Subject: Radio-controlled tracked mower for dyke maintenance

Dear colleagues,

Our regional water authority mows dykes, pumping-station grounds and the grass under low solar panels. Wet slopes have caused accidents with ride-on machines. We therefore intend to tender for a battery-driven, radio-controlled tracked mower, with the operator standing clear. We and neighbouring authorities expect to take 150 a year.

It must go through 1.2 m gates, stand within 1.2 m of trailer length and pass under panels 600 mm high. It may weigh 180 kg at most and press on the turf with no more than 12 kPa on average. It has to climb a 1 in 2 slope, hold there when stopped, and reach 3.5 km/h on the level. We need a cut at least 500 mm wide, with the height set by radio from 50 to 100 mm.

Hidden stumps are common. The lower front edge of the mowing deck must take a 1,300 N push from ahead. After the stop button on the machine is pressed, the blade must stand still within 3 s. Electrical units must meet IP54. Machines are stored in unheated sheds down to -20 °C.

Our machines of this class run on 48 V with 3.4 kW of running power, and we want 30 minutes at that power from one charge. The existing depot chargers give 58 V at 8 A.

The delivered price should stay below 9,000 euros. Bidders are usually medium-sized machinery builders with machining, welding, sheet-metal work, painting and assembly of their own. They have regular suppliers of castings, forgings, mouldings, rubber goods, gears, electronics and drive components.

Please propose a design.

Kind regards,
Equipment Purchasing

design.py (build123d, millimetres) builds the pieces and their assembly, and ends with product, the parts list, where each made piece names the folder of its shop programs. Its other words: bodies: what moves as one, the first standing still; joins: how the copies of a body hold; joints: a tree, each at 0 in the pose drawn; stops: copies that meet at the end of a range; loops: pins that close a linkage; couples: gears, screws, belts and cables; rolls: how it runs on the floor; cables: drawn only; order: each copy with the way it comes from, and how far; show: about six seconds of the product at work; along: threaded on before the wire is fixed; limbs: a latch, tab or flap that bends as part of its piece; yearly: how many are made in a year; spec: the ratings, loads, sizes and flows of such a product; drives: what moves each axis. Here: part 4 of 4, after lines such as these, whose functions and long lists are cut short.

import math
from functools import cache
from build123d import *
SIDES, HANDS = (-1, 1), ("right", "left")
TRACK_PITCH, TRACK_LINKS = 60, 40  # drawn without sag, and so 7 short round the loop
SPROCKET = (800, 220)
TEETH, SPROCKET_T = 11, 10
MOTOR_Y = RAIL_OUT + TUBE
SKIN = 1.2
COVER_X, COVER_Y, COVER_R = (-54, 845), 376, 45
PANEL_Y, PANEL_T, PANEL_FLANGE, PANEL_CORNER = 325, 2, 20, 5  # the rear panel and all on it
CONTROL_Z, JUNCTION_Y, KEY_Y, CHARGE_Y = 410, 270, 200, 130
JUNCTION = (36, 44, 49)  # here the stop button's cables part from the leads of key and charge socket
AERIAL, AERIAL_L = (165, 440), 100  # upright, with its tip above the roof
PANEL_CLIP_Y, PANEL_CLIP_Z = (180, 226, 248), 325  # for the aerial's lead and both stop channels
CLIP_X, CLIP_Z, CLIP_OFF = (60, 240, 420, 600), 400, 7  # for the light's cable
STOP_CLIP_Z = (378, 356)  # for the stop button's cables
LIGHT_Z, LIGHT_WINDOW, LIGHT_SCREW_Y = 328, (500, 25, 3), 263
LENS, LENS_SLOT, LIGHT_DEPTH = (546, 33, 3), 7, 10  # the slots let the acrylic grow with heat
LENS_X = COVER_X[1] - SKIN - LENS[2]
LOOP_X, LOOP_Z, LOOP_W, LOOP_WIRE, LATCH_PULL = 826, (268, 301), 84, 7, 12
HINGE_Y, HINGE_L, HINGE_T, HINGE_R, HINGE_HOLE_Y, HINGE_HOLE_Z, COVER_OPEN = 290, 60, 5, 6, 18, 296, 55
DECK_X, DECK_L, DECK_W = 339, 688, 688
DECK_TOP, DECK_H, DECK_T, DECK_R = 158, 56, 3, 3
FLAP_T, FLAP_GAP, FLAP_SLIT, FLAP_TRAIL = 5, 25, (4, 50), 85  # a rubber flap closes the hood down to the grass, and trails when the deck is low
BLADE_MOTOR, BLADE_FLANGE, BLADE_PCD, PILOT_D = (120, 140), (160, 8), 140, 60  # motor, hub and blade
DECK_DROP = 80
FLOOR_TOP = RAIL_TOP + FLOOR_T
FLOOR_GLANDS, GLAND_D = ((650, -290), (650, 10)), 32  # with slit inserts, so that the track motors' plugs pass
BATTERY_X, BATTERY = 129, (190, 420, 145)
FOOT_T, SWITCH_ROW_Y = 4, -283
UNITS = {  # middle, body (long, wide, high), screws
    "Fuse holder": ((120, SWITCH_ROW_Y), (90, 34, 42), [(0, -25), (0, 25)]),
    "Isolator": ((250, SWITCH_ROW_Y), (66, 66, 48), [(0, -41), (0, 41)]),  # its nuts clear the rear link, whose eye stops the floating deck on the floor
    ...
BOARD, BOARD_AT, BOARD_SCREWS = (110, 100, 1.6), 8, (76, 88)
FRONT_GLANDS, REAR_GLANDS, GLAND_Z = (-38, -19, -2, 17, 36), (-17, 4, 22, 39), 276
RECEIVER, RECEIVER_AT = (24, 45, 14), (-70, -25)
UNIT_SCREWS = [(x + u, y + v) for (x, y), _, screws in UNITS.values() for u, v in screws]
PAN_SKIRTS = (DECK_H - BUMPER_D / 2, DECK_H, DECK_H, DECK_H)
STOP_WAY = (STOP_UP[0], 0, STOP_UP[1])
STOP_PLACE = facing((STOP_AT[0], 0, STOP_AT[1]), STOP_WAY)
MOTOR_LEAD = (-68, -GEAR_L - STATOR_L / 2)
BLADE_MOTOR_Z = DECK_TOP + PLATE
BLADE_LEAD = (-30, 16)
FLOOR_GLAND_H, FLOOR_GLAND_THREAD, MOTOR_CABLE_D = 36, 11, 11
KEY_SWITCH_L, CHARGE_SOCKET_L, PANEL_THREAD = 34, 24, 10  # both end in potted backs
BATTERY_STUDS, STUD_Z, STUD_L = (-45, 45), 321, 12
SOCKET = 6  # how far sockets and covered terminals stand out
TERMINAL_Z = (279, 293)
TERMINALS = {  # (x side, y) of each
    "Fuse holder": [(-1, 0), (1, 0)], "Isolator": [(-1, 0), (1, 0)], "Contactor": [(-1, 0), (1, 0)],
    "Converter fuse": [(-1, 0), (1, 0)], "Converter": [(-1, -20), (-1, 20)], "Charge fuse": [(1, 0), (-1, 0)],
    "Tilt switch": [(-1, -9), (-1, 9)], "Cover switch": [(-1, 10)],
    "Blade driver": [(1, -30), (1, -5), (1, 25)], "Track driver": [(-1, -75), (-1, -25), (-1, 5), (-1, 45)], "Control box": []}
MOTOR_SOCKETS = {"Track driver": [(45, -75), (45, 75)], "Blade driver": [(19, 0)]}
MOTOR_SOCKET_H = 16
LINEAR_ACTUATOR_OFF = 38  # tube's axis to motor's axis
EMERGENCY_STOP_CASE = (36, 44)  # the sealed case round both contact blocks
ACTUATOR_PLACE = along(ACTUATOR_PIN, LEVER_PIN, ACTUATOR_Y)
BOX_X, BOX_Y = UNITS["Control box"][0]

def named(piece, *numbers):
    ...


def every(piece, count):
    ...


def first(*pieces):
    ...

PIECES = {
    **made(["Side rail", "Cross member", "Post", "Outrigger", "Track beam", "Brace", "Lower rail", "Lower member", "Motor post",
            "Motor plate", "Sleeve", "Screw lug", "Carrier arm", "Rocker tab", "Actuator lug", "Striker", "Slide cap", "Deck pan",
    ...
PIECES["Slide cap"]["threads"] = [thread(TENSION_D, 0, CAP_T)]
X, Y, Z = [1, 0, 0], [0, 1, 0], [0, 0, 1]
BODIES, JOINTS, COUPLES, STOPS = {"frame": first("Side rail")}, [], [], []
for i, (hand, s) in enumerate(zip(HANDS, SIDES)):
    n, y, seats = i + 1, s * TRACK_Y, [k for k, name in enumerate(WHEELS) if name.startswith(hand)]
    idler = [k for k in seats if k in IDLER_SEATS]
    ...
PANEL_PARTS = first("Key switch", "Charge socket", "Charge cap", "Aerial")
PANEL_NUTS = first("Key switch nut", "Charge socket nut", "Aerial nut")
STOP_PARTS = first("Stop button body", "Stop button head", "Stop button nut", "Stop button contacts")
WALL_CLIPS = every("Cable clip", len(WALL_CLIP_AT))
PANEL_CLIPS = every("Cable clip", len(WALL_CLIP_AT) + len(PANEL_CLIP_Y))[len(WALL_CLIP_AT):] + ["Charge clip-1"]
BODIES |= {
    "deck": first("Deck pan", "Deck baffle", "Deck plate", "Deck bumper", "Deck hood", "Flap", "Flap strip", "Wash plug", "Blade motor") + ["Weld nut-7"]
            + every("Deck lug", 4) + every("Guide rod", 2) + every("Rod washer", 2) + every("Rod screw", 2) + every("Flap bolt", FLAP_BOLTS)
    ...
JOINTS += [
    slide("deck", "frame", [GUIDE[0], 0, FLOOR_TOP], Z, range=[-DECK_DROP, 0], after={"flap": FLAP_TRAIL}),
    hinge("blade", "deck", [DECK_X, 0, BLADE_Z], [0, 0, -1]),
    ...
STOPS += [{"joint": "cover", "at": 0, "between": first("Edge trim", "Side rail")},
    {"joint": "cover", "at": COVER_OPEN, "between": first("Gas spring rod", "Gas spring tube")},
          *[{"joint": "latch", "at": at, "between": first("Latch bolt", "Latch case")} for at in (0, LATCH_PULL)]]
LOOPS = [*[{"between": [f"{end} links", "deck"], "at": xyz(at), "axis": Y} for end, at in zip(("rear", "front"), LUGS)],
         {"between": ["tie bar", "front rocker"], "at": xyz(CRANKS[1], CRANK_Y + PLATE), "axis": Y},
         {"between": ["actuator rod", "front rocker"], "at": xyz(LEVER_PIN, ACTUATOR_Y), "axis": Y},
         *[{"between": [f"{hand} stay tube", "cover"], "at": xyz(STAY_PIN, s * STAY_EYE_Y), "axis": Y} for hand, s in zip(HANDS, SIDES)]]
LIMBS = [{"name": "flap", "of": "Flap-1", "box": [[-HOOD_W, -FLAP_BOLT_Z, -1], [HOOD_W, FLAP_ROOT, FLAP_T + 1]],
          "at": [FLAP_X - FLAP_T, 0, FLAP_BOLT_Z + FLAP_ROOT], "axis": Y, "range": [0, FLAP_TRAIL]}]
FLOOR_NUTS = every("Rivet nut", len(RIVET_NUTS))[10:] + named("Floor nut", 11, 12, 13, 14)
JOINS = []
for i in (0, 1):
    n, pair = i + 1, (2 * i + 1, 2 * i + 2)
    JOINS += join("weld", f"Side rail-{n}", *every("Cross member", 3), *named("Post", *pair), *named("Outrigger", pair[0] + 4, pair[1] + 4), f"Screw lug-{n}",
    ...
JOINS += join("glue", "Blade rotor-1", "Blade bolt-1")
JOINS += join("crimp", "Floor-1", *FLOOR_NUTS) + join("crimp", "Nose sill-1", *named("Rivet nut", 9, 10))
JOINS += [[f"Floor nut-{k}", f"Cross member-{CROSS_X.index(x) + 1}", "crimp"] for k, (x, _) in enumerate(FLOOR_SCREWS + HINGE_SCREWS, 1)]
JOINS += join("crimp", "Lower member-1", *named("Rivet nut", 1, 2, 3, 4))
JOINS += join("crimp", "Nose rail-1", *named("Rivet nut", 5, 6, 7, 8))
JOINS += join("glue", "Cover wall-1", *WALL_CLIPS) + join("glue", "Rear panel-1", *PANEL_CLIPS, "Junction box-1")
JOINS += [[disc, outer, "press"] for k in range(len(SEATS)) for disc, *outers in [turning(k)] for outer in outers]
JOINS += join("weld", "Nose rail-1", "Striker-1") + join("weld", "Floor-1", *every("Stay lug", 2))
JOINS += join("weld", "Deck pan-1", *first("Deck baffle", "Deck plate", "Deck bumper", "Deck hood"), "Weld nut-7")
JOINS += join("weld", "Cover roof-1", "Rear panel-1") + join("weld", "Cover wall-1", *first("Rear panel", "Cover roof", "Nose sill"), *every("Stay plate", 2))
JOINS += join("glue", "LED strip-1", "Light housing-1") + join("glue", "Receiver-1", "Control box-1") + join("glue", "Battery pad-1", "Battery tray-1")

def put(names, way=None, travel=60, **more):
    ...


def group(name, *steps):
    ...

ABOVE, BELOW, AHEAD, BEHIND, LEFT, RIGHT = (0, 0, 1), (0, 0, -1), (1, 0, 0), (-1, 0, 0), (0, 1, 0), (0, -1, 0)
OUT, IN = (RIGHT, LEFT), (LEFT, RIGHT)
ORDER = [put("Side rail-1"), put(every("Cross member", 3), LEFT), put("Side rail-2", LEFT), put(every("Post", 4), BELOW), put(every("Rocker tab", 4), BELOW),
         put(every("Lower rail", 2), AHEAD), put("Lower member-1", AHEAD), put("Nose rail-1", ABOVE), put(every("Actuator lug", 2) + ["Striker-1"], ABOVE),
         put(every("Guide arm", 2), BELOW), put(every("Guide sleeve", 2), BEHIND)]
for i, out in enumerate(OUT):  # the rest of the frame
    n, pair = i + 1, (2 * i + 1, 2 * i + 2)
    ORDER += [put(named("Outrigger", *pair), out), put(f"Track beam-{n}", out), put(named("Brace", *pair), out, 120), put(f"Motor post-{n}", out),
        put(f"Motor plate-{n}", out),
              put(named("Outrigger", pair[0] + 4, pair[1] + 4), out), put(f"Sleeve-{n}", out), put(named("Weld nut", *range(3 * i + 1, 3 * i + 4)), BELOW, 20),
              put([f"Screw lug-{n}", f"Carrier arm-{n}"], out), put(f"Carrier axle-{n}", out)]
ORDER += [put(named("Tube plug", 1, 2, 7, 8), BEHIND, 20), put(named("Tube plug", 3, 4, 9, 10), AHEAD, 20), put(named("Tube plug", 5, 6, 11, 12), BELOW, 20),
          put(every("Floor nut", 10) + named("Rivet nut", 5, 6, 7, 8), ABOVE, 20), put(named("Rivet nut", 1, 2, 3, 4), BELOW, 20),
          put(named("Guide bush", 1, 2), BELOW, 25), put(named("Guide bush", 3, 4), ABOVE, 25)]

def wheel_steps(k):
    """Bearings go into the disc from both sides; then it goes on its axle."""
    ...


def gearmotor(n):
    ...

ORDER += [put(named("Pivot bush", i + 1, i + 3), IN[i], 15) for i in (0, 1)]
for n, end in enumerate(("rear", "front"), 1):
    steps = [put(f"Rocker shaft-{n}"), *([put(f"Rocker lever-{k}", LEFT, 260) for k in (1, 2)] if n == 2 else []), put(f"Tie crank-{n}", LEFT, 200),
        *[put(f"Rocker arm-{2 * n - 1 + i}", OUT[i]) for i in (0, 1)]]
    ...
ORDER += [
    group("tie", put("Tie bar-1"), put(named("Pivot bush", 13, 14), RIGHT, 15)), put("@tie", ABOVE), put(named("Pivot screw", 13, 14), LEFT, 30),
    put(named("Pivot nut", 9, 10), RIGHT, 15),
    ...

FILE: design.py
for i, (hand, out, inward) in enumerate(zip(HANDS, OUT, IN)):  # running gear and drives
    n = i + 1
    ORDER += [group(f"{hand} screw", put(f"Tension screw-{n}"), put(f"Jam nut-{2 * n}", AHEAD, 80), put(f"Jam nut-{2 * n - 1}", AHEAD, 80),
        put(f"Tension washer-{2 * n - 1}", AHEAD, 80), put(f"Screw bush-{n}", AHEAD, 80)),
              put(f"@{hand} screw", BEHIND, 320), put(f"Tension washer-{2 * n}", AHEAD, 30), put(f"Keeper nut-{n}", AHEAD, 30),
              # The slide goes straight in, and the turning rod draws it home
              group(f"{hand} slide", put(f"Slide-{n}"), put(f"Slide cap-{n}", AHEAD)), put(f"@{hand} slide", BEHIND, 320),
              put(named("Lock bolt", *range(3 * i + 1, 3 * i + 4)), BELOW, 20),
              put(named("Axle", *range(5 * i + 1, 5 * i + 6)), out, 90), *[step for k in (*range(10 * i, 10 * i + 10), 20 + i) for step in wheel_steps(k)],
              put(gearmotor(n), path=[[0, 72 * inward[1], 0], [200, 0, 0]]), put(named("Motor bolt", *range(4 * i + 1, 4 * i + 5)), out, 30),
              put(f"Drive key-{n}", AHEAD, 15),
              group(f"{hand} sprocket", put(f"Sprocket hub-{n}"), put(f"Sprocket-{n}", out, 30)), put(f"@{hand} sprocket", out), put(f"Hub washer-{n}", out, 10),
              put(f"Hub bolt-{n}", out, 30),
              put(f"Guard-{n}", AHEAD, 200), put(named("Guard screw", 2 * n - 1, 2 * n), BELOW, 20), put(named("Guard screw", 2 * n + 3, 2 * n + 4), ABOVE, 20)]
ORDER += [
    group("floor", put("Floor-1"), put(every("Stay lug", 2), ABOVE), put(FLOOR_NUTS, ABOVE, 20), put(every("Floor gland", 2), ABOVE, 15),
          put(every("Floor gland nut", 2), BELOW, 15),
          *[step for i in (0, 1) for step in (put([f"Gas spring tube-{i + 1}", f"Gas spring rod-{i + 1}"], ABOVE), put(named("Stay screw", i + 1, i + 3), IN[i], 30),
                                              put(f"Stay boss-{i + 1}", OUT[i], 30))]),
    put("@floor", ABOVE, 200), put(every("Floor screw", 6), ABOVE),
    put(first("Actuator housing", "Actuator motor", "Actuator rod"), ABOVE), put(every("Pin spacer", 2), ABOVE), put(first("Actuator bolt", "Lever bolt"), LEFT, 75),
    put("Lever washer-1", RIGHT, 15), put(every("Actuator nut", 2), RIGHT, 15),
    put(first(*UNITS), ABOVE), put(every("Unit screw", len(UNIT_SCREWS)), ABOVE), put(first("Control board", "Receiver"), ABOVE),
    put(every("Board screw", 4), ABOVE), put("Control lid-1", ABOVE), put(every("Lid screw", 4), ABOVE),
    put(every("Hinge fixed leaf", 2) + every("Hinge moving leaf", 2), ABOVE), put(every("Hinge screw", 4), ABOVE),
    put("Battery tray-1", ABOVE), put("Battery pad-1", ABOVE), put("Battery-1", ABOVE), put(every("Battery strap", 2), ABOVE, 180),
    put(named("Floor screw", 7, 8, 9, 10), ABOVE),
    group("light", put("Light housing-1"), put(every("Light standoff", 2), BEHIND, 20), put("LED strip-1", AHEAD, 20), put("Lens-1", AHEAD, 20)),
    group("cover", put("Cover wall-1"), put("Rear panel-1", BEHIND), put("Nose sill-1", BELOW), *[put(f"Stay plate-{i + 1}", IN[i]) for i in (0, 1)],
          put(every("Cover facet", 2), ABOVE), put("Cover roof-1", ABOVE), put(named("Rivet nut", 9, 10), BELOW, 30),
          put("@light", path=[[-14, 0, 0], [0, 0, 22], [-60, 0, 0]]), put(every("Light screw", 2), AHEAD, 20), put(every("Edge trim", 2), BELOW, 15),
          put(WALL_CLIPS, RIGHT, 20), put(PANEL_CLIPS, AHEAD, 20),
          put(PANEL_PARTS, BEHIND, 40), put(PANEL_NUTS, AHEAD, 40), put("Junction box-1", AHEAD, 30),
          put(STOP_PARTS[:2], STOP_WAY, 40), *[put(name, [-v for v in STOP_WAY], 30) for name in STOP_PARTS[2:]]),
    put("@cover", ABOVE, 300), put(every("Panel screw", 4), BEHIND, 20),
    *[put(f"{piece}-{i + 1}", OUT[i], 25) for i in (0, 1) for piece in ("Side washer", "Side screw")],  # the cover is held open for them
    put(first("Latch case", "Latch bolt"), BELOW, 200), put(every("Latch screw", 2), BELOW, 200),
    put(every("Track", 2), in_place="wound")]  # each endless track is levered over its wheels with the slide run forward


def cable(d, finish, *points):
    """A cable along a line of points, each on the frame unless it names another body first; its corners are rounded."""
    bodies, spots = zip(*[(p[0], Vector(p[1:])) if isinstance(p[0], str) else ("frame", Vector(p)) for p in points])
    ways = [(b - a).normalized() for a, b in zip(spots, spots[1:])]
    through = [(bodies[0], spots[0], ways[0])]
    for body, spot, into, out in zip(bodies[1:], spots[1:], ways, ways[1:]):
        back = CABLE_BEND * d * math.tan(math.radians(into.get_angle(out)) / 2)
        through += [(body, spot - into * back, into), (body, spot + out * back, out)] if back > 0.1 else [(body, spot, into)]
    through.append((bodies[-1], spots[-1], ways[-1]))
    return {"d": d, "finish": finish, "through": [[body, [round(v, 1) for v in spot], [round(v, 3) for v in way]] for body, spot, way in through]}


def terminal(name, k, z, aside=0):
    (x, y), (long, _, _), _ = UNITS[name]
    side, across = TERMINALS[name][k]
    return (x + side * (long / 2 + SOCKET), y + across + aside, z)


def motor_socket(name, k):
    (x, y), (_, _, high), _ = UNITS[name]
    return (x + MOTOR_SOCKETS[name][k][0], y + MOTOR_SOCKETS[name][k][1], FLOOR_TOP + high + MOTOR_SOCKET_H)


def moved(point, x=None, y=None, z=None):
    return tuple(old if new is None else new for old, new in zip(point, (x, y, z)))


CABLE_BEND = 3.2  # radius, in diameters
RED, DARK, GREY = "red rubber", "black rubber", "grey rubber"
LOW, HIGH, MID, LYING = *TERMINAL_Z, sum(TERMINAL_Z) / 2, FLOOR_TOP + 3
PLUS, MINUS = [(BATTERY_X + x, -BATTERY[1] / 2 - STUD_L, STUD_Z) for x in BATTERY_STUDS]
CHARGE_PORT = moved(MINUS, y=-MINUS[1])
FUSE_IN, CONTACTOR_OUT, COIL = terminal("Fuse holder", 0, MID), terminal("Contactor", 1, LOW), (370, SWITCH_ROW_Y + UNITS["Contactor"][1][1] / 2, 274)
BUS_PLUG, COIL_PLUG, LIFT_PLUG, SUPPLY_PLUG, GUARD_PLUG = [(BOX_X + BOARD_AT + BOARD[0] / 2, BOX_Y + y, GLAND_Z) for y in FRONT_GLANDS]
_, *STOP_PLUGS, LIGHT_PLUG = [(BOX_X + BOARD_AT - BOARD[0] / 2, BOX_Y + y, GLAND_Z) for y in REAR_GLANDS]
AERIAL_PLUG = (BOX_X + RECEIVER_AT[0] - RECEIVER[0] / 2, BOX_Y + REAR_GLANDS[0], GLAND_Z)
RECEIVER_PLUG = (AERIAL_PLUG[0] + RECEIVER[0], BOX_Y + RECEIVER_AT[1], GLAND_Z - 2)
LIFT_LEAD = tuple((ACTUATOR_PLACE * Pos(-0.9 * LINEAR_ACTUATOR_OFF, 0, 3)).position)
BLADE_GLAND = (DECK_X, BLADE_LEAD[0], BLADE_MOTOR_Z + BLADE_MOTOR[1] + BLADE_LEAD[1])
MOTOR_GLANDS = [(SPROCKET[0] + MOTOR_LEAD[0], s * (MOTOR_Y + MOTOR_LEAD[1]), SPROCKET[1]) for s in SIDES]
CLIPPED_X = COVER_X[0] + PANEL_T + CLIP_OFF
JUNCTION_X, KEY_X, PILOT_X = COVER_X[0] + PANEL_T + JUNCTION[2] / 2, COVER_X[0] + KEY_SWITCH_L - 7, COVER_X[0] + PANEL_T + JUNCTION[2] - 9
JUNCTION_LOW, JUNCTION_SIDE = CONTROL_Z - JUNCTION[1] / 2, JUNCTION_Y - JUNCTION[0] / 2
STOP_ENDS = [tuple((STOP_PLACE * Pos(EMERGENCY_STOP_CASE[0] / 2, v, -32)).position) for v in (8, -8)]


def over_hinge(y, clip_y):
    """A bow of slack, and the way past the hinge line up through a clip on the rear panel."""
    return [(150, y, GLAND_Z), (80, y, 312), (15, clip_y, GLAND_Z), *[("cover", CLIPPED_X, clip_y, z) for z in (GLAND_Z, PANEL_CLIP_Z + 12)]]


# Supply rails
#   48 V, 70 A    battery + > fuse 80 A > isolator > contactor > track driver and blade driver; back by battery - (all 10 mm2)
#                 all peaks at once are 133 A, within the pack's 150 A for 10 s; after 2 s the processor holds the drivers to 75 A together
#   48 V, 2.5 A   the contactor's inlet > fuse 5 A > converter (1.5 mm2), which runs while the key is on and for 4.5 s more
#   24 V, 5 A     converter > control board J1
#   5 V, 0.2 A    the board's regulator > processor, RS-485 and receiver
#   58 V, 8 A     charge socket > blocking diode and fuse 10 A, beside the battery > its charge port (1.5 mm2): the socket is dead without a charger
# Loads and inputs
#   track motors, 16 A rated and 32 A peak, with their Hall sensors and 48 V brakes: track driver, one 11 mm hybrid cable each; each fan sits on its rotor
#   blade motor, 35 A rated and 66 A peak, with its Hall sensors: blade driver, 10 mm hybrid cable with a loop for the deck's travel
#   both drivers: RS-485 and enable from J2        contactor coil, 0.17 A, and its mirror contact: J3
#   actuator, 3 A, with its own end switches: two relays, J4
#   tilt switch and cover switch: J10, in series ahead of both stop channels
#   stop channel A, J5: feeds the coils of the actuator's relays, and the board's off-delay, which feeds the contactor's coil for 3.8 s more:
#                 a category 1 stop, in which the blade driver keeps its 48 V until the blade stands; the key's two cores share A's cable
#                 as far as the junction box; the key starts the converter by J1, and closes the board's relay that feeds both stop channels
#   stop channel B, J9, in a cable of its own: feeds both drivers' enable, without which they brake their motors at a limited current and the brakes close
#   the charge socket's pilot poles share channel B's cable; with a charger plugged in, channels that disagree, or a welded contactor, nothing starts
#   light bar, 0.25 A: J6               receiver: SBUS at J7; its aerial stands outside the steel cover
CABLES = [
    cable(7, RED, PLUS, moved(PLUS, y=-245), (25, -245, 305), moved(FUSE_IN, x=25), FUSE_IN),
    cable(7, RED, terminal("Fuse holder", 1, MID), terminal("Isolator", 0, MID)),
    cable(7, RED, terminal("Isolator", 1, LOW), terminal("Contactor", 0, LOW)),
    cable(7, RED, CONTACTOR_OUT, moved(CONTACTOR_OUT, x=430), moved(terminal("Track driver", 0, LOW), x=430), terminal("Track driver", 0, LOW)),
    cable(7, RED, moved(CONTACTOR_OUT, z=HIGH), moved(CONTACTOR_OUT, x=440, z=HIGH), moved(terminal("Blade driver", 0, HIGH), x=440),
        terminal("Blade driver", 0, HIGH)),
    cable(7, DARK, MINUS, moved(MINUS, y=-246), (470, -246, 310), moved(terminal("Track driver", 1, HIGH), x=470), terminal("Track driver", 1, HIGH)),
    cable(7, DARK, terminal("Track driver", 1, LOW), terminal("Blade driver", 1, LOW)),
    cable(4, RED, terminal("Contactor", 0, HIGH), moved(terminal("Contactor", 0, HIGH), x=298), (298, -318, HIGH), (380, -318, HIGH),
          moved(terminal("Converter fuse", 0, LOW), x=410), terminal("Converter fuse", 0, LOW)),
    cable(3, RED, terminal("Converter fuse", 1, LOW), moved(terminal("Converter fuse", 1, LOW), x=490), (515, -308, LYING), (536, -308, LYING), (536, -255, LYING),
          (527, -225, LYING), (527, -30, LYING), (569, 60, LYING), (569, 160, LYING),
          moved(terminal("Converter", 0, LOW, 4), x=569), terminal("Converter", 0, LOW, 4)),
    cable(3, DARK, terminal("Blade driver", 1, HIGH), moved(terminal("Blade driver", 1, HIGH), x=420), (420, -100, HIGH), (480, -20, LOW - 7), (575, 35, LOW - 7),
          (575, 70, LYING), (575, 160, LYING), moved(terminal("Converter", 0, LOW, -4), x=575), terminal("Converter", 0, LOW, -4)),
    cable(5, DARK, terminal("Converter", 1, GLAND_Z), SUPPLY_PLUG),
    cable(4, GREY, BUS_PLUG, moved(BUS_PLUG, x=557), (557, 160, LYING), (557, 65, LYING), (508, -30, LYING), moved(terminal("Track driver", 3, LOW), x=508),
        terminal("Track driver", 3, LOW)),
    cable(4, GREY, terminal("Track driver", 2, MID), terminal("Blade driver", 2, MID)),
    cable(4, DARK, COIL_PLUG, moved(COIL_PLUG, x=563), (563, 160, LYING), (563, 63, LYING), (518, -30, LYING), (518, -236, LYING), moved(COIL, y=-236), COIL),
    cable(4, GREY, GUARD_PLUG, moved(GUARD_PLUG, x=468), (490, 259, GLAND_Z), (530, 259, GLAND_Z), moved(terminal("Tilt switch", 0, GLAND_Z), x=565),
          terminal("Tilt switch", 0, GLAND_Z)),
    cable(3, GREY, terminal("Tilt switch", 1, GLAND_Z), moved(terminal("Tilt switch", 1, GLAND_Z), x=594), moved(terminal("Cover switch", 0, GLAND_Z), x=594),
          terminal("Cover switch", 0, GLAND_Z)),
    cable(5, DARK, LIFT_PLUG, moved(LIFT_PLUG, x=490), (560, 185, 305), (660, 185, 305), (750, 185, 320), ("actuator", *moved(LIFT_LEAD, x=750)),
        ("actuator", *LIFT_LEAD)),
    cable(10, DARK, motor_socket("Blade driver", 0), moved(motor_socket("Blade driver", 0), z=420), moved(BLADE_GLAND, y=-95, z=420),
        ("deck", *moved(BLADE_GLAND, z=385)), ("deck", *BLADE_GLAND)),
    *[cable(MOTOR_CABLE_D, DARK, motor_socket("Track driver", k), moved(motor_socket("Track driver", k), z=365), (*at, 365), (*at, SPROCKET[1] - 6),
        *([(at[0], gland[1], gland[2])] if k else []), gland)
      for k, (at, gland) in enumerate(zip(FLOOR_GLANDS, MOTOR_GLANDS))],
    *[cable(4, DARK, plug, *over_hinge(plug[1], clip_y), ("cover", JUNCTION_X, JUNCTION_Y + 8 * k, JUNCTION_LOW - 14), ("cover", JUNCTION_X, JUNCTION_Y + 8 * k, JUNCTION_LOW))
      for plug, clip_y, k in zip(STOP_PLUGS, PANEL_CLIP_Y[1:], SIDES)],
    *[cable(2.5, finish, *[("cover", KEY_X, y, CONTROL_Z + z) for y in (JUNCTION_SIDE, KEY_Y + 8)]) for finish, z in ((RED, 2), (DARK, -2))],
    *[cable(4, DARK, *[("cover", PILOT_X, JUNCTION_Y + y, CONTROL_Z + up) for y in (JUNCTION[0] / 2, 42)],
        *[("cover", x, COVER_Y - SKIN - CLIP_OFF, z) for x in (25, 640)], ("cover", *moved(end, y=290)), ("cover", *end))
      for end, up, z in zip(STOP_ENDS, (8, -8), STOP_CLIP_Z)],
    cable(2.5, GREY, *[("cover", x, y, CONTROL_Z) for x, y in ((PILOT_X, JUNCTION_SIDE), (PILOT_X, CHARGE_Y), (COVER_X[0] + CHARGE_SOCKET_L, CHARGE_Y))]),
    cable(4, DARK, LIGHT_PLUG, moved(LIGHT_PLUG, x=230), (185, 326, GLAND_Z), (150, 326, GLAND_Z), (80, 326, 312), (15, 326, GLAND_Z), ("cover", -30, 326, GLAND_Z),
        ("cover", -30, 340, CLIP_Z),
        *[("cover", x, COVER_Y - SKIN - CLIP_OFF, CLIP_Z) for x in (10, 640)],
          ("cover", 760, 350, 352), ("cover", 814, 310, 345), ("cover", 814, LIGHT_WINDOW[0] / 2, LIGHT_Z),
              ("cover", LENS_X - LIGHT_DEPTH + SKIN + 1, LIGHT_WINDOW[0] / 2, LIGHT_Z)),
    cable(2.5, DARK, AERIAL_PLUG, moved(AERIAL_PLUG, x=255), (245, 220, GLAND_Z), *over_hinge(220, 218)[:3], (-5, 218, GLAND_Z),
          *[("cover", CLIPPED_X, PANEL_CLIP_Y[0], z) for z in (GLAND_Z, PANEL_CLIP_Z + 12)],
          ("cover", -28, AERIAL[0], 380), ("cover", -28, *AERIAL), ("cover", COVER_X[0] + PANEL_THREAD, *AERIAL)),
    *[cable(1.4, finish, *[moved(RECEIVER_PLUG, x=x, y=RECEIVER_PLUG[1] + y) for x in (RECEIVER_PLUG[0], LIGHT_PLUG[0] + 2)])
        for finish, y in ((DARK, 2.5), (RED, 0), (GREY, -2.5))],
    cable(6, DARK, CHARGE_PORT, moved(CHARGE_PORT, y=240), moved(terminal("Charge fuse", 0, LOW), x=CHARGE_PORT[0]), terminal("Charge fuse", 0, LOW)),
    cable(6, DARK, terminal("Charge fuse", 1, LOW), moved(terminal("Charge fuse", 1, LOW), x=40), (-8, 255, 300), (-8, 190, 300), ("cover", -8, CHARGE_Y, 280),
          *[("cover", CLIPPED_X, CHARGE_Y, z) for z in (295, PANEL_CLIP_Z + 20)], *[("cover", -37, CHARGE_Y, z) for z in (380, CONTROL_Z - 9)])]

product = {
    "name": "Tracked mower platform",
    "yearly": 150,
    "pieces": PIECES,
    "bodies": BODIES,
    "joins": JOINS,
    "joints": JOINTS,
    "stops": STOPS,
    "loops": LOOPS,
    "limbs": LIMBS,
    "couples": COUPLES,
    "drives": [
        *[{"joint": f"{hand} drive", "by": [f"Motor stator-{n}", f"Motor rotor-{n}"], "rated": 56, "peak": 110, "speed": 600, "brake": True}
            for n, hand in enumerate(HANDS, 1)],
        {"joint": "deck", "by": first("Actuator housing", "Actuator rod"), "rated": 1500, "peak": 1500, "speed": 4.8, "brake": True},  # its screw locks itself
        {"joint": "blade", "by": first("Blade motor", "Blade rotor"), "rated": 4.8, "peak": 9, "speed": 18000}],
    "rolls": {"along": X, "wheels": []},
    "cables": CABLES,
    "order": ORDER,
    "show": [
        {"light": True, "seconds": 0.5},
        {"move": {"deck": -DECK_DROP, "flap": FLAP_TRAIL, "blade": 720}, "seconds": 1.2},
        {"move": {"roll": TEETH * TRACK_PITCH, "right drive": 360, "left drive": 360, "blade": 3600}, "seconds": 2, "steady": True},
        {"move": {"deck": 0, "flap": 0, "latch": LATCH_PULL}, "seconds": 1},
        {"move": {"cover": COVER_OPEN}, "seconds": 1.5}],
    "spec": {
        "size": [1050, 1060, AERIAL[1] + AERIAL_L], "volts": 48, "watts": 3400,
        "grams": 155000,
        "ip": 54,  # of each electric unit: the bay under the cover is open below and drains
        "loads": [{"on": "Deck pan-1", "newtons": 1300, "way": [-1, 0, 0], "at": [DECK_X + DECK_L / 2, 0, DECK_TOP - PAN_SKIRTS[0]]}]},  # a stump at the lower edge, with both tracks slipping
}
